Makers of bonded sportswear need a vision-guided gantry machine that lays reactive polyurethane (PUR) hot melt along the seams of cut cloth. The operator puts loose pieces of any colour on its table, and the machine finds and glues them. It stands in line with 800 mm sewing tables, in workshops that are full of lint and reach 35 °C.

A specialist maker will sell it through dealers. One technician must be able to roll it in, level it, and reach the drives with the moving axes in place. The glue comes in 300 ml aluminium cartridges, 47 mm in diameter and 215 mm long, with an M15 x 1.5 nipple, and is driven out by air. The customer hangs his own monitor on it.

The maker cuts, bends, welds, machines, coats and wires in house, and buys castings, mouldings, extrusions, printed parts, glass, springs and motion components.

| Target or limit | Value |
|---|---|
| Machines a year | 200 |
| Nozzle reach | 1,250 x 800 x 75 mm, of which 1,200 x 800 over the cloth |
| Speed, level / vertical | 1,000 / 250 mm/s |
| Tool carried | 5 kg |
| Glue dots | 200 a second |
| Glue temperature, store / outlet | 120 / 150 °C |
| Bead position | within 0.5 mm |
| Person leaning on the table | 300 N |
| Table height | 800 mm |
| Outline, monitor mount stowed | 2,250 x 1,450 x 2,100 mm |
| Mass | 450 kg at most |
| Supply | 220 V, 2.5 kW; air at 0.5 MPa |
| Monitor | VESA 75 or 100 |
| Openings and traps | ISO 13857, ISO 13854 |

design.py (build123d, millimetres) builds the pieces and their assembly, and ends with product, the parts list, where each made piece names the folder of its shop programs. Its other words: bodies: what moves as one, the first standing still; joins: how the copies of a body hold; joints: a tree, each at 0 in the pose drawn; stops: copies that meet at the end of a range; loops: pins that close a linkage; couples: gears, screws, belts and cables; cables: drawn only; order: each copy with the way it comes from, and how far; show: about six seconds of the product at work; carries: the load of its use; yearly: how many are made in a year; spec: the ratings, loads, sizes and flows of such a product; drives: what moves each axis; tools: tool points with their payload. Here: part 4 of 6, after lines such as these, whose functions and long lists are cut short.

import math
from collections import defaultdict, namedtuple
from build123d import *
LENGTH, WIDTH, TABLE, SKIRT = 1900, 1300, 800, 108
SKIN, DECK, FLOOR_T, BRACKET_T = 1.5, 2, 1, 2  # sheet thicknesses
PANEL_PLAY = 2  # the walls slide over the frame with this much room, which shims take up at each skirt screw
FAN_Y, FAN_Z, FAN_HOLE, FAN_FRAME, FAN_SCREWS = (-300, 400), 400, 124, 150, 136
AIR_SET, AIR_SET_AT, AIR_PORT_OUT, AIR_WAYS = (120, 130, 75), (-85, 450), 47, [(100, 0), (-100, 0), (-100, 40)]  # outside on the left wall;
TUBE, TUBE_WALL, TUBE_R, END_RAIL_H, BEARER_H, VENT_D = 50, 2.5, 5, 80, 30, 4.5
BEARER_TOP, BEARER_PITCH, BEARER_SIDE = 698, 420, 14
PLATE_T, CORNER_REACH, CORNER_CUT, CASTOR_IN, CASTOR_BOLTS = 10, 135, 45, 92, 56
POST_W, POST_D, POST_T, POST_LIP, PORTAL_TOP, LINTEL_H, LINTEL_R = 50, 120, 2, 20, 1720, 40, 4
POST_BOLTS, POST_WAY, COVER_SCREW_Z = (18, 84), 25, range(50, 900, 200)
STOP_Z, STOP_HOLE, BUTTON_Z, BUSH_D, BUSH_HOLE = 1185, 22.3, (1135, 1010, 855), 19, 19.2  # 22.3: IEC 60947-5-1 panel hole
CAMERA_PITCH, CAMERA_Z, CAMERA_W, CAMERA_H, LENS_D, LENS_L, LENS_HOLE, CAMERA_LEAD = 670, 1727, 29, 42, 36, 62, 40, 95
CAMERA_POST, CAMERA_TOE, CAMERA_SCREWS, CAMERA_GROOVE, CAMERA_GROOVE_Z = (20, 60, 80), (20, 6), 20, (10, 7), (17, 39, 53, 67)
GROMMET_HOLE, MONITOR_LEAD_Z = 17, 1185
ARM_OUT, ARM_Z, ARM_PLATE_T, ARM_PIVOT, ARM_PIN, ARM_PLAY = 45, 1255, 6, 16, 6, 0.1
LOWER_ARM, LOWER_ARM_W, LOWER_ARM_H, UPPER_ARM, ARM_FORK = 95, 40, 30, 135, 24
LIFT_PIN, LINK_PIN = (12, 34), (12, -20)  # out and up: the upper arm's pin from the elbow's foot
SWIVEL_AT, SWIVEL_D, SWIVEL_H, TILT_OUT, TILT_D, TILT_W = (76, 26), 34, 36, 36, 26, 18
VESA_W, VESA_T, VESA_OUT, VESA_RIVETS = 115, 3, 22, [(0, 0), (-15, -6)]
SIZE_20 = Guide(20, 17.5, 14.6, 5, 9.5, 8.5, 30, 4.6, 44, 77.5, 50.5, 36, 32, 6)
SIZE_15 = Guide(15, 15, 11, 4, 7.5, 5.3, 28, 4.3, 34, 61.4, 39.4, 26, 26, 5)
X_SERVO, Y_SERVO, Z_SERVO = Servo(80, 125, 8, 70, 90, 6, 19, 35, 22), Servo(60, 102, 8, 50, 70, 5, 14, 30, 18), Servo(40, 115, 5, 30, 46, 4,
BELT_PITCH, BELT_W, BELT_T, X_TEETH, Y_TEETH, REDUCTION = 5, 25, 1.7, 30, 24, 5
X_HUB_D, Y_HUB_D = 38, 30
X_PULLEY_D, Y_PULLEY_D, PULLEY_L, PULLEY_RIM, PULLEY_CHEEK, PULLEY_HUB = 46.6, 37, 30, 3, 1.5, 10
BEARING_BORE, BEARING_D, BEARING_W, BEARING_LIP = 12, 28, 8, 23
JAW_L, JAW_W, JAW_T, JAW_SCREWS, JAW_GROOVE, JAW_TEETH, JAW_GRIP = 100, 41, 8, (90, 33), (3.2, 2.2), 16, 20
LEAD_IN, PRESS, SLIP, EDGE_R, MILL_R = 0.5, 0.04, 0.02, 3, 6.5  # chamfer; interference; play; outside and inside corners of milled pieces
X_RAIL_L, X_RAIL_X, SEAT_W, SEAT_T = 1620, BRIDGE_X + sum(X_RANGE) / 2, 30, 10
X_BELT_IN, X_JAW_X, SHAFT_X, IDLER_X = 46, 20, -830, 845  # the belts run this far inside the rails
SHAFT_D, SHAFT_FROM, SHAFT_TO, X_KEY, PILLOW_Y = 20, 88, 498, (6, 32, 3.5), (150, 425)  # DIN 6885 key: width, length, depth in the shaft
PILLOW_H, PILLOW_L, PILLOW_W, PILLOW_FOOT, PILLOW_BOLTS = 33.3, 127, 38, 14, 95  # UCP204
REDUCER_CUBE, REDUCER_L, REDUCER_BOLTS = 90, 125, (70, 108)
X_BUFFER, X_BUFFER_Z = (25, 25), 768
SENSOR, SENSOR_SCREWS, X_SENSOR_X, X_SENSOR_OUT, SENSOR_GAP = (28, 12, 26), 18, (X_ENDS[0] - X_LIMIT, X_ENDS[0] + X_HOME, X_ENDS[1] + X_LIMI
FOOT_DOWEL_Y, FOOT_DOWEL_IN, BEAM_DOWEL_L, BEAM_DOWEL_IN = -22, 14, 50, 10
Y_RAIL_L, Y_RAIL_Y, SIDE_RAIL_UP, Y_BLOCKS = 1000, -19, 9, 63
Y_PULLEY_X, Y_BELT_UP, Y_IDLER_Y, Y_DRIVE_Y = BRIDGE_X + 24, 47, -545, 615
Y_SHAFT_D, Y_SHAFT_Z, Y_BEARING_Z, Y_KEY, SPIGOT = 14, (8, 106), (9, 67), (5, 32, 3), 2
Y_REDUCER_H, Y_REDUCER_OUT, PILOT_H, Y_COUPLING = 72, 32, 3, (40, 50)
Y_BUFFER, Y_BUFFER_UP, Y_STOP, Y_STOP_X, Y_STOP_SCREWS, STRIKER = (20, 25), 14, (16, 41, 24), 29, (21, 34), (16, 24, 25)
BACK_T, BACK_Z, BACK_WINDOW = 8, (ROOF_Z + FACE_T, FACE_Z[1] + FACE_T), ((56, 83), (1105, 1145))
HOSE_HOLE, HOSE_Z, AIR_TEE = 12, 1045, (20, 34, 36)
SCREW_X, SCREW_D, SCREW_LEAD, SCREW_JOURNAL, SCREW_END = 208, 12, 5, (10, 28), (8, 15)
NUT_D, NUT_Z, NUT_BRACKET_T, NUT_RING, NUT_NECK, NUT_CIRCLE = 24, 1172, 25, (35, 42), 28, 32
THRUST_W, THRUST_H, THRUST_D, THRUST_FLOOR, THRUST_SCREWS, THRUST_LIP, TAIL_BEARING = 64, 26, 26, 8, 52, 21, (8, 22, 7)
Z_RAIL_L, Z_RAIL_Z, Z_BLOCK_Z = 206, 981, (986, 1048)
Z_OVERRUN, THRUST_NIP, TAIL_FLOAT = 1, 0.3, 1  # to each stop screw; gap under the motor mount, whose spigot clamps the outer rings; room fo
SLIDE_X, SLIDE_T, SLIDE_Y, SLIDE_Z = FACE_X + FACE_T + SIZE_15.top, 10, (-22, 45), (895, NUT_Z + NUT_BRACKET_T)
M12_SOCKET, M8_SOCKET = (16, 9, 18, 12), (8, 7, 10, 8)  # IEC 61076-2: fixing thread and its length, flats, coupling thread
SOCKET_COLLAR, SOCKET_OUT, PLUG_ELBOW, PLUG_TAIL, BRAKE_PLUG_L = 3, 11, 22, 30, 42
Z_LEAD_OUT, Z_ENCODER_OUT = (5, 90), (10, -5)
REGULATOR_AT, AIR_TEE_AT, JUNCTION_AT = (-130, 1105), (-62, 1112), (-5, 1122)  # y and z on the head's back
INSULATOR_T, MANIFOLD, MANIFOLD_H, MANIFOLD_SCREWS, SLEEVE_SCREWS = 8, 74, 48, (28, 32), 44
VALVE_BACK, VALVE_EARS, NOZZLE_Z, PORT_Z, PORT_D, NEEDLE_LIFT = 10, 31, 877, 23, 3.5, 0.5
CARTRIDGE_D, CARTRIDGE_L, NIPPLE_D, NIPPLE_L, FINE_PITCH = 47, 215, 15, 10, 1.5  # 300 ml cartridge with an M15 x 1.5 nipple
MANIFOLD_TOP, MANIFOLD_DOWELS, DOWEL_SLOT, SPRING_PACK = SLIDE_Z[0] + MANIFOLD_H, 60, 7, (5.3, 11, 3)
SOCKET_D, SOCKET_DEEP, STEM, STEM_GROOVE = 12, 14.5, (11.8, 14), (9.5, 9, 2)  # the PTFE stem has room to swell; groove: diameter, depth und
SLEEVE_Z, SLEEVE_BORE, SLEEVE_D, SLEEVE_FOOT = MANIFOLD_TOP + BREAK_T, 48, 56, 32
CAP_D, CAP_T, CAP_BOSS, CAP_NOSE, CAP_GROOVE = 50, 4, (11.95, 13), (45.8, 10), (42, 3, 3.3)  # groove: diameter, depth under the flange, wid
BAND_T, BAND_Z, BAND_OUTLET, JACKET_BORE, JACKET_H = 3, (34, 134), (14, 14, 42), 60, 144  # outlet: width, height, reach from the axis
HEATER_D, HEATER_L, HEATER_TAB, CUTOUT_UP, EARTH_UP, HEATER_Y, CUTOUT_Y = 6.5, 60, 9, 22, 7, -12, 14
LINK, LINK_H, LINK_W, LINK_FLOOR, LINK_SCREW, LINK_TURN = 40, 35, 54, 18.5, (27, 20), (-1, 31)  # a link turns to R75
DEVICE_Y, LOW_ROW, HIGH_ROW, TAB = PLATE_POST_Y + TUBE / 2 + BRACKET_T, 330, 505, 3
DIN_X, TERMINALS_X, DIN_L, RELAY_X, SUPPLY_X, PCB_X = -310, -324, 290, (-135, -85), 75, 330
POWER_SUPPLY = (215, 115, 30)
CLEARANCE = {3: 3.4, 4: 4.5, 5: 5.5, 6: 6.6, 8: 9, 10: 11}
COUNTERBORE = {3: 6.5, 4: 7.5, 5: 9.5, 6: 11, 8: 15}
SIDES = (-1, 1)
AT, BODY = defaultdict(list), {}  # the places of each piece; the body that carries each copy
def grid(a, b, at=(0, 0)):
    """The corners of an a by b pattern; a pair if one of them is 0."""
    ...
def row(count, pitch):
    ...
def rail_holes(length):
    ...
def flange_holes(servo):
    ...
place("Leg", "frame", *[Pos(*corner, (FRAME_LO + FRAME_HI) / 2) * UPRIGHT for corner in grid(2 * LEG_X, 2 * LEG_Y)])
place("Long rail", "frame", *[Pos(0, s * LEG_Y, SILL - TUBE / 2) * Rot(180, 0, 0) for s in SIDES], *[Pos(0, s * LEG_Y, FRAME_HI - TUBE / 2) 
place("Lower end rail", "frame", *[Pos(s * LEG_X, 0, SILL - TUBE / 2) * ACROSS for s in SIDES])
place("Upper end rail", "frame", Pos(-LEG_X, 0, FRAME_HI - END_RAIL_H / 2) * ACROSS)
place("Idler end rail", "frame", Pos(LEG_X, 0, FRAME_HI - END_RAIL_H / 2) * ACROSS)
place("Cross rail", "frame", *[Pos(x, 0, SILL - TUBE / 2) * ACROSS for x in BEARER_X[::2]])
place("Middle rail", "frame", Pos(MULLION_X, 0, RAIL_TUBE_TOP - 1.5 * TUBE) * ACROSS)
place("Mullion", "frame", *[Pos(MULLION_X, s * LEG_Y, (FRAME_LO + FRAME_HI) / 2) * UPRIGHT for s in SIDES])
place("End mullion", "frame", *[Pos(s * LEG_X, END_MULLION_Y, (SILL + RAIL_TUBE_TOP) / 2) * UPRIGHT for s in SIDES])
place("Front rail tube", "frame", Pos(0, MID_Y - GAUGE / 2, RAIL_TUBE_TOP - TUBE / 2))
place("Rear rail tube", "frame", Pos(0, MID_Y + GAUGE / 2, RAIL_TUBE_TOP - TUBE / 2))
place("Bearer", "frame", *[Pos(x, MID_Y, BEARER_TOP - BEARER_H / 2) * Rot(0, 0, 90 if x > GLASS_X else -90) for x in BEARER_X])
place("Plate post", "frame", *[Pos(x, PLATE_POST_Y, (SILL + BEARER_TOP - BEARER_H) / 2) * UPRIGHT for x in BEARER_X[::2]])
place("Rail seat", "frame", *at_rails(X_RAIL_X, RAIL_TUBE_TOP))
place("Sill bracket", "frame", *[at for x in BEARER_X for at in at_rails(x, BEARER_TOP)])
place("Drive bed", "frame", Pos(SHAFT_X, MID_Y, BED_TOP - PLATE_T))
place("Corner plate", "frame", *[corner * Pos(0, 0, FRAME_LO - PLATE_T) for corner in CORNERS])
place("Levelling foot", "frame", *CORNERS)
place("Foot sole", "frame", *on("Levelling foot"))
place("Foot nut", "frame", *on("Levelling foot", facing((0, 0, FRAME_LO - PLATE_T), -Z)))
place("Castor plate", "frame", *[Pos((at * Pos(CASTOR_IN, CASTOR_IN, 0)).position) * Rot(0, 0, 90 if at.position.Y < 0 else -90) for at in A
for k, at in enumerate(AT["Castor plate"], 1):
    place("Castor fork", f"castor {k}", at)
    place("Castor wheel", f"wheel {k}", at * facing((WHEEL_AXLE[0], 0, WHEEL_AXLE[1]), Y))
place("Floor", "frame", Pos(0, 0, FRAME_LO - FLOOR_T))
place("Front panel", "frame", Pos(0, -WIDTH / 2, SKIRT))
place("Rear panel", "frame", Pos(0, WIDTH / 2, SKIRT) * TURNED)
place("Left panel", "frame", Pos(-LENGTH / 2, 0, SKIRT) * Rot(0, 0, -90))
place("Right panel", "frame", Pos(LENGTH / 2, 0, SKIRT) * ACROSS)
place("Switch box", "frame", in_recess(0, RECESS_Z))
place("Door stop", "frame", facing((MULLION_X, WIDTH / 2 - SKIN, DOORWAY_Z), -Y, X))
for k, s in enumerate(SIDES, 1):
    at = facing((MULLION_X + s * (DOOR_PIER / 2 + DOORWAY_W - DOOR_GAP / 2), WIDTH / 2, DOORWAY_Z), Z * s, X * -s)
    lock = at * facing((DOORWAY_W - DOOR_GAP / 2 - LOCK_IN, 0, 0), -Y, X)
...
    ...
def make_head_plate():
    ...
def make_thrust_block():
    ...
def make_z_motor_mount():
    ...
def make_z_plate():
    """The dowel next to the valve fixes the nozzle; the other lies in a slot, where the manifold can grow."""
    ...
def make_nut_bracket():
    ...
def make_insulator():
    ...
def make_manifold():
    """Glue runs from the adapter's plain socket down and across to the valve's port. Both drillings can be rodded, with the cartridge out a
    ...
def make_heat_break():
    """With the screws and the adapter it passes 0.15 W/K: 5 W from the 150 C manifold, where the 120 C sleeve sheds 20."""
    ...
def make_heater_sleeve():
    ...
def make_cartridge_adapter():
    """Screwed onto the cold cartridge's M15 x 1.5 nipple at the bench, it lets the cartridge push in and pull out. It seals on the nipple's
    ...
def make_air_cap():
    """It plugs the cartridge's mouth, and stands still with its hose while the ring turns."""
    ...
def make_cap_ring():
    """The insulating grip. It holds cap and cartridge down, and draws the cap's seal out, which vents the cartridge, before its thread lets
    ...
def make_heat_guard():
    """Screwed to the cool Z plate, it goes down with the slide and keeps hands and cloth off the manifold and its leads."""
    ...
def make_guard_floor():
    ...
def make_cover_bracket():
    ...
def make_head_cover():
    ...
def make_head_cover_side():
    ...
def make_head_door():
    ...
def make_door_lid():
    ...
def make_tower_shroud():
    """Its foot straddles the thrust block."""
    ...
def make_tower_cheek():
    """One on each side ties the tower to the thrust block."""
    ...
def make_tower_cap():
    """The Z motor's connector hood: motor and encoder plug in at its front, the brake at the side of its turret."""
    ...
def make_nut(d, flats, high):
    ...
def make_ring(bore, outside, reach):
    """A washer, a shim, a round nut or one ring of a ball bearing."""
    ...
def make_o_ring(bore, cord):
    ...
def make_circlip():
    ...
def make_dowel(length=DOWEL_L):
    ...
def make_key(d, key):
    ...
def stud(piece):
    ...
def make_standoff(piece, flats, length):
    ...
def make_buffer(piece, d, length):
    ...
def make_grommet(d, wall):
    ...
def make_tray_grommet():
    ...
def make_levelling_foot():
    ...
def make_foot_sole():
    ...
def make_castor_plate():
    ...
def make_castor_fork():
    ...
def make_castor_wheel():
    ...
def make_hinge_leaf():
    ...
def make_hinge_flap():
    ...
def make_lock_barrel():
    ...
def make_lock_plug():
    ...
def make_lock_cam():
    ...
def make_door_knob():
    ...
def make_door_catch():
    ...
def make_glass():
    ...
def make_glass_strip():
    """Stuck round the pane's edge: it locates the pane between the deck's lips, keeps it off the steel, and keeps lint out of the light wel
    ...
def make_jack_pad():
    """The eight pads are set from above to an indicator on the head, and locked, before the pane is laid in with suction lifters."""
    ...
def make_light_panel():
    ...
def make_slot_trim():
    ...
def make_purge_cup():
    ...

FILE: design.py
# ---------------------------------------------------------------- bought: guides and drives


def rail_outline(guide, play=0):
    w, waist, h = guide.w / 2 + play, guide.waist / 2 + play, guide.h
    half = [(w, 0), (w, 0.45 * h), (waist, 0.58 * h), (waist, 0.68 * h), (w, 0.8 * h), (w, 0.95 * h + play), (w - 0.05 * h, h + play)]
    return half + [(-y, z) for y, z in half[::-1]]


def make_guide_rail(guide, length):
    with BuildPart() as part:
        prism(rail_outline(guide), length, YZ)
        with Locations(*[(x, 0, guide.h) for x in rail_holes(length)]):
            CounterBoreHole(CLEARANCE[guide.screw] / 2, guide.head / 2, guide.sink)
    return part.part


def make_guide_block(guide):
    with BuildPart() as part:
        block(guide.steel, guide.wide, (guide.gap, guide.top))
        block(guide.wide - 1, (guide.gap, guide.top - 1), guide.long, 2, plane=YZ)
        prism(rail_outline(guide, 0.05), guide.long, YZ, CUT)
        hole(guide.screw, (guide.top - guide.deep - 1, guide.top), grid(guide.along, guide.across))
    return part.part


def servo_body(servo, reach):
    """The square body, relieved at its corners for the flange screws and their key."""
    r = COUNTERBORE[servo.screw] / 2 + 0.5
    relief = servo.frame - servo.circle / math.sqrt(2) + 2 * r
    block(servo.frame, servo.frame, reach)
    block(relief, relief, reach, r, grid(servo.frame, servo.frame), mode=CUT)


def servo_socket(servo, z):
    block((-servo.frame / 2 - 12, 1 - servo.frame / 2), 18, (z - 7, z + 7), 2)


def rotor_profile(servo, play=0):
    shaft, core = servo.shaft + 2 * play, servo.frame / 2 + 2 * play
    return [(0, -servo.out), (shaft, -servo.out, LEAD_IN), (shaft, 15 - play), (core, 15 - play), (core, servo.long - 20 + play), (shaft, servo.long - 20 + play),
            (shaft, servo.long - 5 + play), (0, servo.long - 5 + play)]


def make_motor(servo):
    with BuildPart() as part:
        servo_body(servo, (servo.flange, servo.long))
        block(servo.frame, servo.frame, (0, servo.flange), 2)
        rod(servo.pilot - SLIP, (-PILOT_H, 0))
        if servo is Z_SERVO:
            block(20, 12, (servo.frame / 2 - 1, servo.frame / 2 + 6.5), 2, [(0, Z_LEAD_OUT[1])], XZ)
        else:
            servo_socket(servo, servo.long - 30)
        turned(rotor_profile(servo, 0.05), CUT)
        hole(CLEARANCE[servo.screw], (0, servo.flange), flange_holes(servo))
    return part.part


def make_encoder(servo):
    top = servo.long + servo.cap
    with BuildPart() as part:
        servo_body(servo, (servo.long, top))
        chamfer(part.edges().group_by(Axis.Z)[-1], 2)
        if servo is Z_SERVO:
            block(12, 12, (top, top + 12), 2, [Z_ENCODER_OUT])
        else:
            servo_socket(servo, servo.long + 8)
    return part.part


def make_rotor(servo):
    with BuildPart() as part:
        turned(rotor_profile(servo))
    return part.part


def x_reducer_output(play=0, mode=ADD):
    rod(SHAFT_D + play, 2 * SHAFT_FROM - 6, plane=XZ, mode=mode)
    rod(50 + play, 40 + play, plane=XZ, mode=mode)


def x_reducer_input(play=0, mode=ADD):
    rod(34 + play, (25.1 - 30 * play, REDUCER_L - 5 + 30 * play), plane=YZ, mode=mode)
    rod(56 + play, (55 - play, 80 + play), plane=YZ, mode=mode)


def make_x_reducer():
    half = REDUCER_CUBE / 2
    with BuildPart() as part:
        block(REDUCER_CUBE, REDUCER_CUBE, REDUCER_CUBE, 5)
        block(REDUCER_CUBE, REDUCER_BOLTS[1] + 16, (-half, 10 - half), 5)
        rod(X_SERVO.frame - 4, (half, REDUCER_L), plane=YZ)
        block(X_SERVO.frame, X_SERVO.frame, (REDUCER_L - 20, REDUCER_L), 2, plane=YZ)
        hole(X_SERVO.pilot, (REDUCER_L - PILOT_H - 1, REDUCER_L), plane=YZ)
        x_reducer_output(0.1, CUT)
        x_reducer_input(0.1, CUT)
        hole(X_SERVO.screw, (REDUCER_L - 15, REDUCER_L), flange_holes(X_SERVO), YZ)
        screw_holes(part, "X reducer", clear=["X reducer"])
    return part.part


def make_x_reducer_output():
    with BuildPart() as part:
        x_reducer_output()
    return part.part


def make_x_reducer_input():
    with BuildPart() as part:
        x_reducer_input()
        hole(X_SERVO.shaft, (REDUCER_L - X_SERVO.out - 2, REDUCER_L), plane=YZ)
        block((REDUCER_L - 25, REDUCER_L), 1, (0, 20), mode=CUT)
    return part.part


def make_y_reducer():
    top, frame = Y_REDUCER_H, Y_SERVO.frame
    with BuildPart() as part:
        rod(frame - 1, (0, top))
        for reach in ((0, 14), (top - 26, top)):
            block(frame, frame, reach, EDGE_R)
        rod(Y_SERVO.pilot - SLIP, (-PILOT_H, 0))
        turned([(0, -PILOT_H), (14.1, -PILOT_H), (14.1, 9.9), (40.1, 9.9), (40.1, 36.1), (28.1, 36.1), (28.1, top - 4),
                (Y_SERVO.pilot, top - 4), (Y_SERVO.pilot, top), (0, top)], CUT)
        hole(CLEARANCE[Y_SERVO.screw], (0, top), flange_holes(Y_SERVO))
    return part.part


def make_y_reducer_output():
    with BuildPart() as part:
        turned([(0, -Y_REDUCER_OUT), (14, -Y_REDUCER_OUT, LEAD_IN), (14, 10), (40, 10), (40, 28.9), (12.2, 28.9), (12.2, 15.9), (0, 15.9)])
    return part.part


def make_y_reducer_input():
    floor = Y_REDUCER_H - Y_SERVO.out - 2
    with BuildPart() as part:
        turned([(0, 16), (12, 16), (12, 29), (40, 29), (40, 36), (28, 36), (28, 66), (Y_SERVO.shaft, 66), (Y_SERVO.shaft, floor), (0, floor)])
        block((0, 20), 1, (48, 66), mode=CUT)
    return part.part


def make_coupling(d, length, lower, upper):
    hub = length / 6
    with BuildPart() as part:
        turned([(lower, -length / 2), (d, -length / 2, LEAD_IN), (d, -hub), (d - 3, -hub), (d - 3, hub), (d, hub), (d, length / 2, LEAD_IN), (lower, length / 2)])
        hole(upper, (0, length / 2))
        for s in SIDES:
            block((0, d), 1, (s * hub, s * length / 2), mode=CUT)
    return part.part


def make_pulley(d, teeth, bore, hub, key):
    end, cheek = PULLEY_L / 2, PULLEY_L / 2 - PULLEY_CHEEK
    with BuildPart() as part:
        with BuildSketch():
            Circle(d / 2)
            with PolarLocations(d / 2, teeth):
                SlotOverall(2 * JAW_GROOVE[1], JAW_GROOVE[0], mode=CUT)
        extrude(amount=cheek, both=True)
        for s in SIDES:
            rod(d + 2 * PULLEY_RIM, (s * cheek, s * end))
        rod(hub, (-end - PULLEY_HUB, -end))
        hole(bore, 2 * PULLEY_L)
        block((0, bore / 2 - key[2] + key[0] + 0.3), key[0], 2 * PULLEY_L, mode=CUT)
        hole(5, (bore / 2, hub), [(0, -end - PULLEY_HUB / 2)], YZ)
    return part.part


def make_pillow_block():
    axis = [(0, PILLOW_H)]
    with BuildPart() as part:
        block(PILLOW_L, PILLOW_W, (0, PILLOW_FOOT), 8)
        prism([(-36, PILLOW_FOOT), (36, PILLOW_FOOT), (29, PILLOW_H + 8), (-29, PILLOW_H + 8)], 20, XZ)
        rod(63.4, 26, axis, XZ)
        hole(28.4, 26, axis, XZ)
        hole(36.1, 10.1, axis, XZ)
        slot(19, 13, (0, PILLOW_FOOT), grid(PILLOW_BOLTS, 0))
    return part.part


def make_pillow_insert():
    with BuildPart() as part:
        rod(28.2, (-21, 13))
        rod(36, 10)
        hole(SHAFT_D, 42)
        hole(6, (0, 15), [(0, -17)], YZ)
    return part.part


def make_belt(d, centres):
    with BuildPart() as part:
        slot(centres + d + 2 * BELT_T, d + 2 * BELT_T, BELT_W, [(centres / 2, 0)], mode=ADD)
        slot(centres + d, d, BELT_W, [(centres / 2, 0)])
    return part.part


SCREW_FOOT = BACK_Z[0] + TAIL_FLOAT - BACK_Z[1] - THRUST_FLOOR


def make_ball_screw():
    (journal, top), (end, long), (tail, _, deep) = SCREW_JOURNAL, SCREW_END, TAIL_BEARING
    with BuildPart() as part:
        turned([(0, SCREW_FOOT - TAIL_FLOAT - deep), (tail, SCREW_FOOT - TAIL_FLOAT - deep, LEAD_IN), (tail, SCREW_FOOT), (SCREW_D, SCREW_FOOT), (SCREW_D, -6), (14, -6), (14, 0),
                (journal, 0), (journal, top), (end, top), (end, top + long, LEAD_IN), (0, top + long)])
    return part.part


def make_ball_nut():
    with BuildPart() as part:
        rod(40, (-10, 0))
        block(30, 40, (-10, 0), mode=Mode.INTERSECT)
        rod(NUT_D - SLIP, (0, 30))
        hole(SCREW_D, (-10, 30))
        screw_holes(part, "Ball nut", clear=["ball nut"])
    return part.part


def link_sides():
    for s in SIDES:
        rod(LINK_H, (s * 23.5, s * LINK_W / 2), plane=XZ)
        block((0, 22), LINK_H, (s * 23.5, s * LINK_W / 2), plane=XZ)
        block((18, 22), LINK_H, (s * 19.8, s * LINK_W / 2), plane=XZ)
        block((18, LINK), LINK_H, (s * 19.8, s * 23.3), plane=XZ)
        rod(LINK_H, (s * 19.8, s * 23.3), [(LINK, 0)], XZ)
        rod(10, (s * 23.3, s * 26.8), [(LINK, 0)], XZ)
    hole(10.2, LINK_W, plane=XZ)


def make_chain_link():
    with BuildPart() as part:
        link_sides()
        for s in SIDES:
            block((18, 36), 40, (s * 13.5, s * 16))
    return part.part


def make_chain_end():
    with BuildPart() as part:
        link_sides()
        block((18, 36), 44, (-LINK_FLOOR, 4 - LINK_FLOOR))
        screw_holes(part, "Chain end", clear=["Chain end-1"])
    return part.part


def make_travel_sensor():
    length, width, height = SENSOR
    with BuildPart() as part:
        block(length, width, (0, 7), 2)
        block(11, width, (0, height), 1)
        hole(CLEARANCE[3], (0, 7), grid(SENSOR_SCREWS, 0))
    return part.part


# ---------------------------------------------------------------- bought: glue valve, heaters and air

VALVE_PORT = SLIDE_Z[0] + PORT_Z - NOZZLE_Z


def make_valve_body():
    port = [(0, VALVE_PORT)]
    with BuildPart() as part:
        block(22, (-VALVE_BACK, 12), (14, 70), 1)
        block(VALVE_EARS + 10, 16, (-VALVE_BACK, 5 - VALVE_BACK), 3, port, XZ)
        hole(5, (14, VALVE_PORT + 4))
        hole(2.05, (14, 70))
        hole(PORT_D, (-VALVE_BACK, 0), port, XZ)
        hole(8.2, (-VALVE_BACK, 1.2 - VALVE_BACK), port, XZ)  # seat of a 5 x 1.5 O-ring
        screw_holes(part, "Valve body", clear=["valve"])
    return part.part


def make_nozzle():
    with BuildPart() as part:
        turned([(0, 0), (2.5, 0), (10, 5), (10, 7), (0, 7)])
        hexagon(14, (7, 14))
        hole(5, (5, 14))
        hole(0.6, (0, 5))
    return part.part


def make_piston_housing():
    with BuildPart() as part:
        block(28, (-9.5, 14), (70, 115), 3)
        turned([(0, 70), (2.05, 70), (2.05, 88), (14.1, 88), (14.1, 100), (6, 100), (6, 115), (0, 115)], CUT)
    return part.part


def make_stroke_adjuster():
    with BuildPart() as part:
        turned([(0, 104 + NEEDLE_LIFT), (6, 104 + NEEDLE_LIFT), (6, 115), (12, 115), (12, 122), (18, 122, 1), (18, 140, 1), (0, 140)])
    return part.part


def make_valve_needle():
    with BuildPart() as part:
        turned([(0, 5), (2, 5), (2, 90), (14, 90), (14, 96), (4, 96), (4, 104), (0, 104)])
    return part.part


def make_valve_solenoid():
    with BuildPart() as part:
        block(19, (14, 44), (74, 118), 2)
        rod(10, (118, 130), [(0, 36)])
        block(8, 8, (118, 126), 1, [(0, 22)])
    return part.part


def make_glue_cartridge():
    with BuildPart() as part:
        turned([(6, -NIPPLE_L), (NIPPLE_D, -NIPPLE_L), (NIPPLE_D, 0), (CARTRIDGE_D, 0), (CARTRIDGE_D, CARTRIDGE_L), (CARTRIDGE_D - 1, CARTRIDGE_L), (CARTRIDGE_D - 1, 1.5), (6, 1.5)])
    return part.part


def make_air_elbow():
    with BuildPart() as part:
        stud("Air elbow")
        hexagon(10, (0, 5))
        rod(9, (5, 14))
        rod(11, (-6, 20), [(0, 13)], YZ)
        hole(2.5, (-5, 13))
        hole(6, (-2, 20), [(0, 13)], YZ)
    return part.part


def make_heater():
    with BuildPart() as part:
        rod(HEATER_D - 0.05, (-HEATER_L, 8))
        slot(HEATER_TAB + 7.5, 7.5, (0, 1), [(HEATER_TAB / 2, 0)], mode=ADD)
        hole(CLEARANCE[3], (0, 1), [(HEATER_TAB, 0)])
    return part.part


def make_band_heater():
    wide, high, reach = BAND_OUTLET
    with BuildPart() as part:
        rod(SLEEVE_D + 2 * BAND_T, BAND_Z)
        block((0, reach), wide, (BAND_Z[0], BAND_Z[0] + high))
        hole(SLEEVE_D, BAND_Z)
        block((-SLEEVE_D, 0), 3, BAND_Z, mode=CUT)
    return part.part


def make_sleeve_jacket():
    wide, high, reach = BAND_OUTLET
    with BuildPart() as part:
        rod(MANIFOLD, (0, JACKET_H))
        hole(JACKET_BORE, (0, JACKET_H))  # stretched over the heater
        block((0, reach), wide, (0, BAND_Z[0] + high - SLEEVE_FOOT), mode=CUT)
    return part.part


def make_thermal_cut_out():
    with BuildPart() as part:
        stud("Thermal cut-out")
        hexagon(16, (0, 3))
        rod(15, (3, 17))
    return part.part


def make_regulator():
    with BuildPart() as part:
        block((-45, -5), 40, 40, 6)
        block((-20, 33), 36, (-5, 0), 3, plane=YZ)
        rod(30, (20, 36), [(-25, 0)])
        rod(12, (-34, -20), [(-15, 0)])
        rod(12, (20, 32), [(-25, 0)], XZ)
        screw_holes(part, "Regulator", clear=["regulator"])
    return part.part


def make_regulator_knob():
    with BuildPart() as part:
        rod(28, (36, 62), [(-25, 0)])
        fillet(part.edges().sort_by(Axis.Z)[-1], 4)
    return part.part


def make_gauge():
    with BuildPart() as part:
        turned([(0, 0), (12, 0), (12, 8), (48, 8, 2), (48, 28, 1), (42, 28), (42, 24), (0, 24)])
        with Locations((0, 0, 24)), PolarLocations(17, 11, -45, 297):
            Box(5, 0.8, 0.8, mode=CUT)
    return part.part


def make_gauge_hand():
    with BuildPart() as part:
        rod(13, (24, 26))
        prism([(-2, 0), (2, 0), (0.4, 14), (-0.4, 14)], (24, 25))
    return part.part


# ---------------------------------------------------------------- bought: cameras, monitor arm and controls

C_MOUNT = 25.4  # 1"-32 lens thread


def make_camera():
    with BuildPart() as part:
        block(CAMERA_W, CAMERA_W, (0, CAMERA_H), 2)
        block(16, 14, (CAMERA_H, CAMERA_H + 16), 2)
        hole(C_MOUNT, (0, 6))
        hole(3, (-CAMERA_W / 2, 6.5 - CAMERA_W / 2), grid(CAMERA_SCREWS, 0, (0, CAMERA_H / 2)), YZ)
    return part.part


def make_lens():
    with BuildPart() as part:
        turned([(0, 4), (C_MOUNT, 4), (C_MOUNT, 0), (28, 0), (28, -9), (LENS_D - 3, -9), (LENS_D - 3, -48), (LENS_D, -48), (LENS_D, -LENS_L, 1),
                (LENS_D - 5, -LENS_L), (LENS_D - 9, 3 - LENS_L), (0, 3 - LENS_L)])
    return part.part


def arm_pivot(foot, top, x=0, play=0, mode=ADD):
    """An upright pivot with the collar that keeps it in; with play, its socket."""
    rod(ARM_PIVOT + play, (foot, top), [(x, 0)], mode=mode)
    rod(ARM_PIVOT + 6 + play, (top - 3 - play, top + play), [(x, 0)], mode=mode)


def arm_eyes():
    hole(ARM_PIN + ARM_PLAY, 2 * ARM_FORK, [(0, 0), (UPPER_ARM, 0)], XZ)


def make_arm_mount():
    with BuildPart() as part:
        block(72, (-51, 55), (ARM_OUT - ARM_PLATE_T, ARM_OUT), 8, plane=YZ)
        turned([(0, 0), (LOWER_ARM_W - 4, 0), (20, -40), (0, -40)])
        prism([(0, 0), (0, -38), (ARM_OUT, -49), (ARM_OUT, 0)], 16, XZ)
        arm_pivot(0, LOWER_ARM_H - 5)
        screw_holes(part, "Arm mount", clear=["monitor arm"])
    return part.part


def make_lower_arm():
    with BuildPart() as part:
        slot(LOWER_ARM + LOWER_ARM_W, LOWER_ARM_W, (0, LOWER_ARM_H), [(LOWER_ARM / 2, 0)], mode=ADD)
        fillet(part.edges().filter_by(XY), 4)
        arm_pivot(0, LOWER_ARM_H - 5, play=ARM_PLAY, mode=CUT)
        arm_pivot(LOWER_ARM_H, LOWER_ARM_H + 16, LOWER_ARM)
    return part.part

def make_elbow_knuckle():
    upper, lower = LIFT_PIN, tuple(map(sum, zip(LIFT_PIN, LINK_PIN)))
    with BuildPart() as part:
        turned([(0, 0), (42, 0), (50, 16), (46, 28), (32, 40), (0, 42)])
        prism([(0, 2), (lower[0] + 9, 2, 6), (lower[0] + 9, lower[1] + 4, 9), (upper[0] + 6, upper[1] + 9, 9), (0, upper[1] + 9, 6)], ARM_FORK + 10, XZ)
        prism([(15, 5), (60, 5), (60, 60), (upper[0] - 9, 60), (upper[0] - 9, upper[1] - 10), (15, upper[1] - 14)], ARM_FORK + ARM_PLAY, XZ, CUT)
        rod(ARM_PIN, ARM_FORK + 12, [upper, lower], XZ)
        arm_pivot(0, 16, play=ARM_PLAY, mode=CUT)
    return part.part


def make_upper_arm():
    with BuildPart() as part:  # the gas spring lies in its shell
        slot(UPPER_ARM + 16, 16, ARM_FORK, [(UPPER_ARM / 2, 0)], XZ, ADD)
        prism([(-16, -8, 2), (16, -8, 2), (16, 14, 11), (-16, 14, 11)], (24, UPPER_ARM - 24), YZ)
        arm_eyes()
    return part.part


def make_parallel_link():
    with BuildPart() as part:
        block(16, 10, (0, UPPER_ARM), 3, plane=YZ)
        rod(12, ARM_FORK, [(0, 0), (UPPER_ARM, 0)], XZ)
        arm_eyes()
    return part.part


def make_wrist_knuckle():
    (out, up), (x, z) = SWIVEL_AT, LINK_PIN
    with BuildPart() as part:
        prism([(-13, 9, 7), (x - 6, z - 8, 8), (42, z - 8, 30), (out - 4, z, 6), (out - 4, 9, 3)], ARM_FORK + 8, XZ)
        block((-20, x + 9), (z - 10, 12), ARM_FORK + ARM_PLAY, plane=XZ, mode=CUT)
        rod(ARM_PIN, ARM_FORK + 10, [(0, 0), LINK_PIN], XZ)
        rod(ARM_PIVOT + 4, (z + 6, up), [(out, 0)])
        arm_pivot(up, up + SWIVEL_H - 6, out)
    return part.part


def make_tilt_knuckle():
    axis = [(-TILT_OUT, SWIVEL_H / 2)]
    with BuildPart() as part:
        turned([(0, 0), (SWIVEL_D, 0, 2), (SWIVEL_D, SWIVEL_H, 2), (0, SWIVEL_H)])
        slot(TILT_OUT + TILT_D / 2, TILT_D, TILT_W + 10, [(-TILT_OUT / 2 - TILT_D / 4, SWIVEL_H / 2)], YZ, ADD)
        block(TILT_D + 8, SWIVEL_H, TILT_W + ARM_PLAY, at=axis, plane=YZ, mode=CUT)
        rod(ARM_PIN, TILT_W + 14, axis, YZ)
        arm_pivot(0, SWIVEL_H - 6, play=ARM_PLAY, mode=CUT)
    return part.part


def make_monitor_plate():
    plate = (-VESA_OUT - VESA_T, -VESA_OUT)
    with BuildPart() as part:
        block(VESA_W, VESA_W, plate, 8, plane=XZ)
        rod(44, (-VESA_OUT, 4 - VESA_OUT), plane=XZ)
        block(TILT_W, (-VESA_OUT, 0), TILT_D - 6)
        rod(TILT_D, TILT_W, plane=YZ)
        hole(ARM_PIN + ARM_PLAY, TILT_W, plane=YZ)
        for pitch in (75, 100):  # VESA MIS-D
            hole(CLEARANCE[4], plate, grid(pitch, pitch), XZ)
        hole(ARM_PIN, (plate[0], 2 - VESA_OUT), VESA_RIVETS, XZ)
    return part.part


def make_plate_rivet():
    with BuildPart() as part:
        turned([(0, -VESA_T - 2), (ARM_PIN, -VESA_T - 2), (ARM_PIN, 0), (13, 0), (13, 3, 2), (0, 3)])
    return part.part


def make_plug(width, thick, length):
    with BuildPart() as part:
        block(width, thick, (-length / 2, length / 2 - 8), 3)
        block(width - 10, thick - 6, (-length / 2 - 6, 0), 2)
        rod(10, (0, length / 2))
    return part.part


def make_round_socket(size):
    fixing, length, flats, coupling = size
    with BuildPart() as part:
        turned([(0, -length), (fixing, -length, LEAD_IN), (fixing, 0), (coupling, 0), (coupling, SOCKET_OUT, LEAD_IN), (0, SOCKET_OUT)])
        hexagon(flats, (0, SOCKET_COLLAR))
    return part.part


def make_angled_plug():
    with BuildPart() as part:
        turned([(0, SOCKET_COLLAR), (15, SOCKET_COLLAR, 1), (15, 13, 1), (11, 13), (11, 15), (14.5, 15), (14.5, PLUG_ELBOW + 8, 2), (0, PLUG_ELBOW + 8)])
        rod(11.5, (0, PLUG_TAIL - 9), [(0, PLUG_ELBOW)], YZ)
        rod(9, (0, PLUG_TAIL), [(0, PLUG_ELBOW)], YZ)
        hole(M12_SOCKET[3], (0, SOCKET_OUT + 1))
    return part.part


def make_brake_plug():
    with BuildPart() as part:
        turned([(0, SOCKET_COLLAR), (12, SOCKET_COLLAR, 1), (12, 14, 1), (9, 14), (9, 16), (12, 16), (12, BRAKE_PLUG_L - 9), (7, BRAKE_PLUG_L), (0, BRAKE_PLUG_L)])
        hole(M8_SOCKET[3], (0, SOCKET_OUT + 1))
    return part.part


def make_stop_button_body():
    with BuildPart() as part:
        turned([(10.1, 11), (29.5, 11, 1), (29.5, 0), (22, 0), (22, -18), (0, -18), (0, -11), (14.1, -11), (14.1, -3), (10.1, -3)])
    return part.part


def make_stop_button_head():
    with BuildPart() as part:
        rod(40, (20, 36))
        fillet(part.edges().sort_by(Axis.Z)[-1], 8)
        turned([(0, -6), (14, -6), (14, -3), (10, -3), (10, 16), (26, 16), (26, 20), (0, 20)])
    return part.part


def make_stop_button_contacts():
    with BuildPart() as part:
        block(20, 38, (-47, -18), 2)
    return part.part


def make_push_button():
    with BuildPart() as part:
        turned([(0, 3), (14, 3), (14, 2), (16, 2), (16, 2.5), (22, 2.5, 1), (22, 0), (BUSH_D, 0), (BUSH_D, -18), (16, -18), (16, -30), (0, -30)])
    return part.part


def make_main_switch_plate():
    with BuildPart() as part:
        block(64, 64, (0, 6), 4)
        hole(6.1, (0, 6))
        screw_holes(part, "Main switch plate", clear=["main switch"])
    return part.part


def make_main_switch_body():
    with BuildPart() as part:
        block(58, 58, (-SKIN - 50, -SKIN), 3)
        hole(6.1, (-22, -SKIN))
        hole(4, (-13, -SKIN), grid(48, 48))
    return part.part


def make_main_switch_knob():
    with BuildPart() as part:
        turned([(0, -20), (6, -20), (6, -1.2), (10, -1.2), (10, -0.05), (6, -0.05), (6, 6.05), (46, 6.05), (46, 13, 2), (0, 13)])
        slot(46, 12, (12, 30), mode=ADD, angle=90)
    return part.part


def make_breaker():
    with BuildPart() as part:
        block(80, 50, (0, TAB), 3)
        block(56, 40, (-65, 12), 1)
        block(30, (0, 9), (12, 22), 2)
        screw_holes(part, "Breaker", clear=["sockets"])
    return part.part


def mains_socket():
    block(52, 32, (0, TAB), 4)
    block(32, 24, (-28, 0), 2)
    hole(CLEARANCE[3], (0, TAB), grid(42, 0))


BLADES = [(-6.5, -4), (6.5, -4), (0, 4)]  # IEC 60320 C19 and C20


def make_mains_inlet():
    with BuildPart() as part:
        mains_socket()
        block(29, 21, (-17, TAB), 3, mode=CUT)
        block(5, 2, (-17, -1), at=BLADES)
    return part.part


def make_mains_outlet():
    with BuildPart() as part:
        mains_socket()
        block(5.5, 2.5, (-15, TAB), at=BLADES, mode=CUT)
    return part.part


def make_data_socket():
    with BuildPart() as part:
        block(26, 31, (0, TAB), 3)
        rod(23.6, (-26, 0))
        block(13, 6, (-8, TAB), mode=CUT)
        screw_holes(part, "Data socket", clear=["sockets"])
    return part.part


def make_air_inlet():
    with BuildPart() as part:
        hexagon(19, (0, 6))
        turned([(0, 16), (15, 16, 1), (15, 0), (16, 0), (16, -16), (0, -16)])
        hole(8, 32)
    return part.part


def make_filter_fan():
    with BuildPart() as part:
        block(FAN_FRAME, FAN_FRAME, (0, 10), 4)
        block(120, 120, (-42, 0), 5)
        hole(114, (-42, 6))
        rod(46, (-42, -12))
        with Locations((0, 0, -27)), PolarLocations(39, 5):
            Box(38, 26, 1.5, rotation=(35, 0, 0))
        block(110, 7, (6, 10), 2, [(0, y) for y in row(9, 12)], mode=CUT)
        hole(4, (0, 10), grid(FAN_SCREWS, FAN_SCREWS))
    return part.part


# ---------------------------------------------------------------- bought: units on the electrical plate and the head


def unit_case(w, h, d):
    """A case with a fixing ear above and below."""
    block(w, h, (0, d), 2)
    block(min(w - 6, 30), h + 24, (0, TAB), 3)
    hole(CLEARANCE[4], (0, TAB), grid(0, h + 12))


def make_unit(w, h, d):
    with BuildPart() as part:
        unit_case(w, h, d)
        block(w - 8, 16, (d - 6, d), at=grid(0, h), mode=CUT)
    return part.part


def make_finned_unit(w, h, d):
    """A servo drive or the computer: cooling fins at the side, a power and two signal sockets in front."""
    with BuildPart() as part:
        unit_case(w, h, d - 10)
        block(20, 5, h, at=[(w / 2, d / 2 + z) for z in row(9, 11)], plane=XZ, mode=CUT)
        block(w / 2, 36, (d - 10, d), 2, [(0, y) for y in row(3, 50)])
    return part.part


def make_air_set():
    """Filter-regulator with its bowl and knob, and the dump valve beside it."""
    w, h, d = AIR_SET
    with BuildPart() as part:
        unit_case(w, h, 6)
        block(w, 44, (6, d), 4)
        rod(40, (-h / 2, 0), [(w / 4, AIR_PORT_OUT)], XZ)
        rod(32, (0, h / 2), [(w / 4, AIR_PORT_OUT)], XZ)
        block(30, (0, 56), (25, d - 10), 3, [(-w / 4, 0)])
    return part.part


def make_junction_box():
    w, h, d = JUNCTION
    with BuildPart() as part:
        unit_case(w, h, d)
        fillet(part.edges().group_by(Axis.Z)[-1], 1.5)
    return part.part


def make_air_tee():
    """Air comes in at the front, and leaves at the back for the valve and at the side for the regulator."""
    w, h, d = AIR_TEE
    with BuildPart() as part:
        unit_case(w, h, d)
        hole(6, (0, d))
        hole(6, (0, w), [(REGULATOR_AT[1] - AIR_TEE_AT[1], 25)], YZ)
        hole(4, (REGULATOR_AT[1] - AIR_TEE_AT[1], 0), [(0, 25)], XZ)
    return part.part


def make_power_supply():
    with BuildPart() as part:
        unit_case(*POWER_SUPPLY)
        block((92, 108), 90, (16, 30), mode=CUT)
        block(4, 80, (29, 30), at=[(x, 0) for x in row(14, 11)], mode=CUT)
    return part.part


def make_din_rail():
    with BuildPart() as part:  # EN 60715 TH 35-7.5
        half = [(13.5, 0), (13.5, 6.5), (17.5, 6.5), (17.5, 7.5), (12.5, 7.5), (12.5, 1)]
        prism(half + [(-y, z) for y, z in half[::-1]], DIN_L, YZ)
        screw_holes(part, "DIN rail", clear=["DIN rail"])
    return part.part


def make_rail_unit(w, h, d):
    with BuildPart() as part:
        half = [(17.5, 0), (17.5, -1), (16, -1), (16, -4), (h / 2, -4), (h / 2, d - 14), (h / 2 - 12, d - 14), (h / 2 - 12, d)]
        prism(half + [(-y, z) for y, z in half[::-1]], w, YZ)
    return part.part


def make_earth_tag():
    with BuildPart() as part:
        rod(8, (0, 1))
        block(4, (-10, 0), (0, 1))
        rod(5, (-20, -8), [(0, 2.6)], XZ)
        hole(4.3, (0, 1))
    return part.part

# ---------------------------------------------------------------- assembly


def copies(piece, shape):
    return [at * shape for at in AT[piece]]


if __name__ == "__main__":
    assembly = Compound(children=[
        *copies("Leg", make_leg()),  # Leg
        *copies("Long rail", make_long_rail()),  # Long rail
        *copies("Lower end rail", make_lower_end_rail()),  # Lower end rail
        *copies("Upper end rail", make_upper_end_rail()),  # Upper end rail
        *copies("Idler end rail", make_idler_end_rail()),  # Idler end rail
        *copies("Cross rail", make_cross_rail()),  # Cross rail
        *copies("Middle rail", make_middle_rail()),  # Middle rail
        *copies("Mullion", make_mullion()),  # Mullion
        *copies("End mullion", make_end_mullion()),  # End mullion
        *copies("Front rail tube", make_front_rail_tube()),  # Front rail tube
        *copies("Rear rail tube", make_rear_rail_tube()),  # Rear rail tube
        *copies("Bearer", make_bearer()),  # Bearer
        *copies("Plate post", make_plate_post()),  # Plate post
        *copies("Rail seat", make_rail_seat()),  # Rail seat
        *copies("Sill bracket", make_sill_bracket()),  # Sill bracket
        *copies("Drive bed", make_drive_bed()),  # Drive bed
        *copies("Corner plate", make_corner_plate()),  # Corner plate
        *copies("Levelling foot", make_levelling_foot()),  # Levelling foot
        *copies("Foot sole", make_foot_sole()),  # Foot sole
        *copies("Foot nut", make_nut(16, 24, 8)),  # Foot nut
        *copies("Castor plate", make_castor_plate()),  # Castor plate
        *copies("Castor fork", make_castor_fork()),  # Castor fork
        *copies("Castor wheel", make_castor_wheel()),  # Castor wheel
        *copies("Floor", make_floor()),  # Floor
        *copies("Skirt shim", make_ring(4.3, 16, (-PANEL_PLAY, 0))),  # Skirt shim
        *copies("Front panel", make_front_panel()),  # Front panel
        *copies("Rear panel", make_rear_panel()),  # Rear panel
        *copies("Left panel", make_left_panel()),  # Left panel
        *copies("Right panel", make_right_panel()),  # Right panel
        *copies("Switch box", make_switch_box()),  # Switch box
        *copies("Door stop", make_door_stop()),  # Door stop
        *copies("Door", make_door()),  # Door
        *copies("Hinge leaf", make_hinge_leaf()),  # Hinge leaf
        *copies("Hinge flap", make_hinge_flap()),  # Hinge flap
        *copies("Lock barrel", make_lock_barrel()),  # Lock barrel
        *copies("Lock nut", make_nut(BUSH_D, 22, 3)),  # Lock nut
        *copies("Lock plug", make_lock_plug()),  # Lock plug
        *copies("Lock cam", make_lock_cam()),  # Lock cam
        *copies("Filter fan", make_filter_fan()),  # Filter fan
        *copies("Front sill", make_front_sill()),  # Front sill
        *copies("Front deck", make_front_deck()),  # Front deck
        *copies("Rear sill", make_rear_sill()),  # Rear sill
        *copies("Rear deck", make_rear_deck()),  # Rear deck
        *copies("Back strip", make_back_strip()),  # Back strip
        *copies("Left deck", make_left_deck()),  # Left deck
        *copies("Right deck", make_right_deck()),  # Right deck
        *copies("Deck stiffener", make_deck_stiffener()),  # Deck stiffener
        *copies("Slot trim", make_slot_trim()),  # Slot trim
        *copies("Glass", make_glass()),  # Glass
        *copies("Glass strip", make_glass_strip()),  # Glass strip
        *copies("Jack pad", make_jack_pad()),  # Jack pad
        *copies("Nut M8", make_nut(8, 13, 6.8)),  # Nut M8
        *copies("Deck pillar", make_standoff("Deck pillar", 8, TABLE - DECK - BEARER_TOP)),  # Deck pillar
        *copies("Light panel", make_light_panel()),  # Light panel
        *copies("Purge cup", make_purge_cup()),  # Purge cup
        *copies("Breaker", make_breaker()),  # Breaker
        *copies("Main switch plate", make_main_switch_plate()),  # Main switch plate
        *copies("Main switch body", make_main_switch_body()),  # Main switch body
        *copies("Main switch knob", make_main_switch_knob()),  # Main switch knob
        *copies("Mains inlet", make_mains_inlet()),  # Mains inlet
        *copies("Mains outlet", make_mains_outlet()),  # Mains outlet
        *copies("Data socket", make_data_socket()),  # Data socket
        *copies("Air inlet", make_air_inlet()),  # Air inlet
        *copies("Air inlet nut", make_nut(16, 19, 4)),  # Air inlet nut
        *copies("Left post", make_left_post()),  # Left post
        *copies("Right post", make_right_post()),  # Right post
        *copies("Post plate", make_post_plate()),  # Post plate
        *copies("Post grommet", make_grommet(POST_WAY, TUBE_WALL)),  # Post grommet
        *copies("Post foot bush", make_grommet(POST_WAY, PLATE_T + TUBE_WALL)),  # Post foot bush
        *copies("Post head bush", make_grommet(POST_WAY, PLATE_T + POST_T)),  # Post head bush
        *copies("Post cover", make_post_cover()),  # Post cover
        *copies("Portal beam", make_portal_beam()),  # Portal beam
        *copies("Beam cap", make_beam_cap()),  # Beam cap
        *copies("Camera", make_camera()),  # Camera
        *copies("Lens", make_lens()),  # Lens
        *copies("Camera bracket", make_camera_bracket()),  # Camera bracket
        *copies("Grommet", make_grommet(GROMMET_HOLE, POST_T)),  # Grommet
        *copies("Stop button body", make_stop_button_body()),  # Stop button body
        *copies("Stop button head", make_stop_button_head()),  # Stop button head
        *copies("Stop button nut", make_ring(22, 29, (-POST_T - 6, -POST_T))),  # Stop button nut
        *copies("Stop button contacts", make_stop_button_contacts()),  # Stop button contacts
        *copies("Push button", make_push_button()),  # Push button
        *copies("Push button nut", make_nut(BUSH_D, 22, 3)),  # Push button nut
        *copies("Arm mount", make_arm_mount()),  # Arm mount
        *copies("Lower arm", make_lower_arm()),  # Lower arm
        *copies("Elbow knuckle", make_elbow_knuckle()),  # Elbow knuckle
        *copies("Upper arm", make_upper_arm()),  # Upper arm
        *copies("Parallel link", make_parallel_link()),  # Parallel link
        *copies("Wrist knuckle", make_wrist_knuckle()),  # Wrist knuckle
        *copies("Tilt knuckle", make_tilt_knuckle()),  # Tilt knuckle
        *copies("Plate rivet", make_plate_rivet()),  # Plate rivet
        *copies("Monitor plate", make_monitor_plate()),  # Monitor plate
        *copies("Video plug", make_plug(34, 15, 44)),  # Video plug
        *copies("Monitor power plug", make_plug(22, 15, 44)),  # Monitor power plug
        *copies("X rail", make_guide_rail(SIZE_20, X_RAIL_L)),  # X rail
        *copies("X block", make_guide_block(SIZE_20)),  # X block
        *copies("X reducer", make_x_reducer()),  # X reducer
        *copies("X reducer output", make_x_reducer_output()),  # X reducer output
        *copies("X reducer input", make_x_reducer_input()),  # X reducer input
        *copies("X motor", make_motor(X_SERVO)),  # X motor
        *copies("X encoder", make_encoder(X_SERVO)),  # X encoder
        *copies("X rotor", make_rotor(X_SERVO)),  # X rotor
        *copies("Cross shaft", make_cross_shaft()),  # Cross shaft
        *copies("X coupling", make_coupling(40, 60, SHAFT_D, SHAFT_D)),  # X coupling
        *copies("X pulley", make_pulley(X_PULLEY_D, X_TEETH, SHAFT_D, X_HUB_D, X_KEY)),  # X pulley
        *copies("X key", make_key(SHAFT_D, X_KEY)),  # X key
        *copies("Bearing riser", make_bearing_riser()),  # Bearing riser
        *copies("Pillow block", make_pillow_block()),  # Pillow block
        *copies("Pillow insert", make_pillow_insert()),  # Pillow insert
        *copies("X belt", make_belt(X_PULLEY_D, IDLER_X - SHAFT_X)),  # X belt
        *copies("Idler block", make_idler_block()),  # Idler block
        *copies("X idler", make_x_idler()),  # X idler
        *copies("X idler pin", make_x_idler_pin()),  # X idler pin
        *copies("Bearing outer ring", make_ring(17.7, BEARING_D, (0, BEARING_W))),  # Bearing outer ring
        *copies("Bearing inner ring", make_ring(BEARING_BORE, 17.1, (0, BEARING_W))),  # Bearing inner ring
        *copies("Idler spacer", make_idler_spacer()),  # Idler spacer
        *copies("Y idler", make_y_idler()),  # Y idler
        *copies("Y idler pin", make_y_idler_pin()),  # Y idler pin
        *copies("Circlip", make_circlip()),  # Circlip
        *copies("X buffer", make_buffer("X buffer", *X_BUFFER)),  # X buffer
        *copies("Sensor bracket", make_sensor_bracket()),  # Sensor bracket
        *copies("Travel sensor", make_travel_sensor()),  # Travel sensor
        *copies("X chain tray", make_x_chain_tray()),  # X chain tray
        *copies("Tray wall", make_tray_wall()),  # Tray wall
        *copies("Tray grommet", make_tray_grommet()),  # Tray grommet
        *copies("Slot floor", make_slot_floor()),  # Slot floor
        *copies("Deck prop", make_deck_prop()),  # Deck prop
        *copies("Front carriage", make_front_carriage()),  # Front carriage
        *copies("Rear carriage", make_rear_carriage()),  # Rear carriage
        *copies("Belt jaw", make_belt_jaw()),  # Belt jaw
        *copies("X striker", make_x_striker()),  # X striker
        *copies("Sensor flag", make_sensor_flag()),  # Sensor flag
        *copies("Blade", make_blade()),  # Blade
        *copies("Dowel", make_dowel()),  # Dowel
        *copies("Foot dowel", make_dowel()),  # Foot dowel
        *copies("Beam dowel", make_dowel(BEAM_DOWEL_L)),  # Beam dowel
        *copies("Bridge foot", make_bridge_foot()),  # Bridge foot
        *copies("Foot plate", make_foot_plate()),  # Foot plate
        *copies("Saddle", make_saddle()),  # Saddle
        *copies("Packer", make_packer()),  # Packer
        *copies("Bridge beam", make_bridge_beam()),  # Bridge beam
        *copies("Y rail", make_guide_rail(SIZE_15, Y_RAIL_L)),  # Y rail
        *copies("Y block", make_guide_block(SIZE_15)),  # Y block
        *copies("Front end block", make_front_end_block()),  # Front end block
        *copies("Rear end block", make_rear_end_block()),  # Rear end block
        *copies("End cover", make_end_cover()),  # End cover
        *copies("Idler fork", make_idler_fork()),  # Idler fork
        *copies("Shim ring", make_ring(12.1, 17, (0, 1))),  # Shim ring
        *copies("Y shaft", make_y_shaft()),  # Y shaft
        *copies("Y pulley", make_pulley(Y_PULLEY_D, Y_TEETH, Y_SHAFT_D, Y_HUB_D, Y_KEY)),  # Y pulley
        *copies("Y key", make_key(Y_SHAFT_D, Y_KEY)),  # Y key
        *copies("Y coupling", make_coupling(*Y_COUPLING, BEARING_BORE, 14)),  # Y coupling
        *copies("Coupling housing", make_coupling_housing()),  # Coupling housing
        *copies("Y reducer", make_y_reducer()),  # Y reducer
        *copies("Y reducer output", make_y_reducer_output()),  # Y reducer output
        *copies("Y reducer input", make_y_reducer_input()),  # Y reducer input
        *copies("Y motor", make_motor(Y_SERVO)),  # Y motor
        *copies("Y encoder", make_encoder(Y_SERVO)),  # Y encoder
        *copies("Y rotor", make_rotor(Y_SERVO)),  # Y rotor
        *copies("Y belt", make_belt(Y_PULLEY_D, Y_DRIVE_Y - Y_IDLER_Y)),  # Y belt
        *copies("Y stop", make_y_stop()),  # Y stop
        *copies("Y buffer", make_buffer("Y buffer", *Y_BUFFER)),  # Y buffer
        *copies("Y chain tray", make_y_chain_tray()),  # Y chain tray
        *copies("X chain anchor", make_x_chain_anchor()),  # X chain anchor
        *copies("Carriage plate", make_carriage_plate()),  # Carriage plate
        *copies("Carriage roof", make_carriage_roof()),  # Carriage roof
        *copies("Belt block", make_belt_block()),  # Belt block
        *copies("Back plate", make_back_plate()),  # Back plate
        *copies("Head plate", make_head_plate()),  # Head plate
        *copies("Thrust block", make_thrust_block()),  # Thrust block
        *copies("Z motor mount", make_z_motor_mount()),  # Z motor mount
        *copies("Z motor", make_motor(Z_SERVO)),  # Z motor
        *copies("Z encoder", make_encoder(Z_SERVO)),  # Z encoder
        *copies("Z rotor", make_rotor(Z_SERVO)),  # Z rotor
        *copies("Ball screw", make_ball_screw()),  # Ball screw
        *copies("Thrust bearing outer ring", make_ring(15.7, THRUST_D, (0, BEARING_W))),  # Thrust bearing outer ring
        *copies("Thrust bearing inner ring", make_ring(SCREW_JOURNAL[0], 15.1, (0, BEARING_W))),  # Thrust bearing inner ring
        *copies("Bearing lock nut", make_nut(SCREW_JOURNAL[0], 13, 8)),  # Bearing lock nut
        *copies("Z coupling", make_coupling(20, 30, SCREW_END[0], Z_SERVO.shaft)),  # Z coupling
        *copies("Tail bearing outer ring", make_ring(13.1, TAIL_BEARING[1], (0, TAIL_BEARING[2]))),  # Tail bearing outer ring
        *copies("Tail bearing inner ring", make_ring(TAIL_BEARING[0], 12.5, (0, TAIL_BEARING[2]))),  # Tail bearing inner ring
        *copies("Z rail", make_guide_rail(SIZE_15, Z_RAIL_L)),  # Z rail
        *copies("Nut M5", make_nut(5, 8, 4.7)),  # Nut M5
        *copies("Cover bracket", make_cover_bracket()),  # Cover bracket
        *copies("Head cover", make_head_cover()),  # Head cover
        *copies("Head cover side", make_head_cover_side()),  # Head cover side
        *copies("Head door", make_head_door()),  # Head door
        *copies("Door lid", make_door_lid()),  # Door lid
        *copies("Door knob", make_door_knob()),  # Door knob
        *copies("Door catch", make_door_catch()),  # Door catch
        *copies("Tower shroud", make_tower_shroud()),  # Tower shroud
        *copies("Tower cheek", make_tower_cheek()),  # Tower cheek
        *copies("Tower cap", make_tower_cap()),  # Tower cap
        *copies("Motor socket", make_round_socket(M12_SOCKET)),  # Motor socket
        *copies("Encoder socket", make_round_socket(M12_SOCKET)),  # Encoder socket
        *copies("Brake socket", make_round_socket(M8_SOCKET)),  # Brake socket
        *copies("Socket nut", make_nut(M12_SOCKET[0], 19, 3)),  # Socket nut
        *copies("Brake socket nut", make_nut(M8_SOCKET[0], 10, 3)),  # Brake socket nut
        *copies("Motor plug", make_angled_plug()),  # Motor plug
        *copies("Encoder plug", make_angled_plug()),  # Encoder plug
        *copies("Brake plug", make_brake_plug()),  # Brake plug
        *copies("Hood grommet", make_grommet(GROMMET_HOLE, SKIN)),  # Hood grommet
        *copies("Regulator", make_regulator()),  # Regulator
        *copies("Regulator knob", make_regulator_knob()),  # Regulator knob
        *copies("Gauge", make_gauge()),  # Gauge
        *copies("Gauge hand", make_gauge_hand()),  # Gauge hand
        *copies("Junction box", make_junction_box()),  # Junction box
        *copies("Air tee", make_air_tee()),  # Air tee
        *copies("Z block", make_guide_block(SIZE_15)),  # Z block
        *copies("Z plate", make_z_plate()),  # Z plate
        *copies("Nut bracket", make_nut_bracket()),  # Nut bracket
        *copies("Ball nut", make_ball_nut()),  # Ball nut
        *copies("Insulator", make_insulator()),  # Insulator
        *copies("Manifold", make_manifold()),  # Manifold
        *copies("Heater sleeve", make_heater_sleeve()),  # Heater sleeve
        *copies("Manifold dowel", make_dowel()),  # Manifold dowel
        *copies("Conical washers", make_ring(*SPRING_PACK[:2], (-SPRING_PACK[2], 0))),  # Conical washers
        *copies("Heat break", make_heat_break()),  # Heat break
        *copies("Band heater", make_band_heater()),  # Band heater
        *copies("Sleeve jacket", make_sleeve_jacket()),  # Sleeve jacket
        *copies("Cartridge adapter", make_cartridge_adapter()),  # Cartridge adapter
        *copies("Stem seal", make_o_ring(STEM_GROOVE[0], 1.5)),  # Stem seal
        *copies("Cap ring", make_cap_ring()),  # Cap ring
        *copies("Heat guard", make_heat_guard()),  # Heat guard
        *copies("Guard floor", make_guard_floor()),  # Guard floor
        *copies("Thermocouple socket", make_unit(*COUPLE_SOCKET)),  # Thermocouple socket
        *copies("Glue cartridge", make_glue_cartridge()),  # Glue cartridge
        *copies("Nipple seal", make_o_ring(11, 2)),  # Nipple seal
        *copies("Air cap", make_air_cap()),  # Air cap
        *copies("Cap seal", make_o_ring(CAP_GROOVE[0], 2.5)),  # Cap seal
        *copies("Air elbow", make_air_elbow()),  # Air elbow
        *copies("Heater", make_heater()),  # Heater
        *copies("Thermal cut-out", make_thermal_cut_out()),  # Thermal cut-out
        *copies("Valve body", make_valve_body()),  # Valve body
        *copies("Nozzle", make_nozzle()),  # Nozzle
        *copies("Stroke adjuster", make_stroke_adjuster()),  # Stroke adjuster
        *copies("Piston housing", make_piston_housing()),  # Piston housing
        *copies("Valve solenoid", make_valve_solenoid()),  # Valve solenoid
        *copies("Valve needle", make_valve_needle()),  # Valve needle
        *copies("Port seal", make_o_ring(5, 1.5)),  # Port seal
        *copies("Slide terminals", make_unit(*SLIDE_TERMINALS)),  # Slide terminals
        *copies("Electrical plate", make_electrical_plate()),  # Electrical plate
        *copies("Cable trunk", make_cable_trunk()),  # Cable trunk
        *copies("X drive", make_finned_unit(*DEVICES["X drive"][2:])),  # X drive
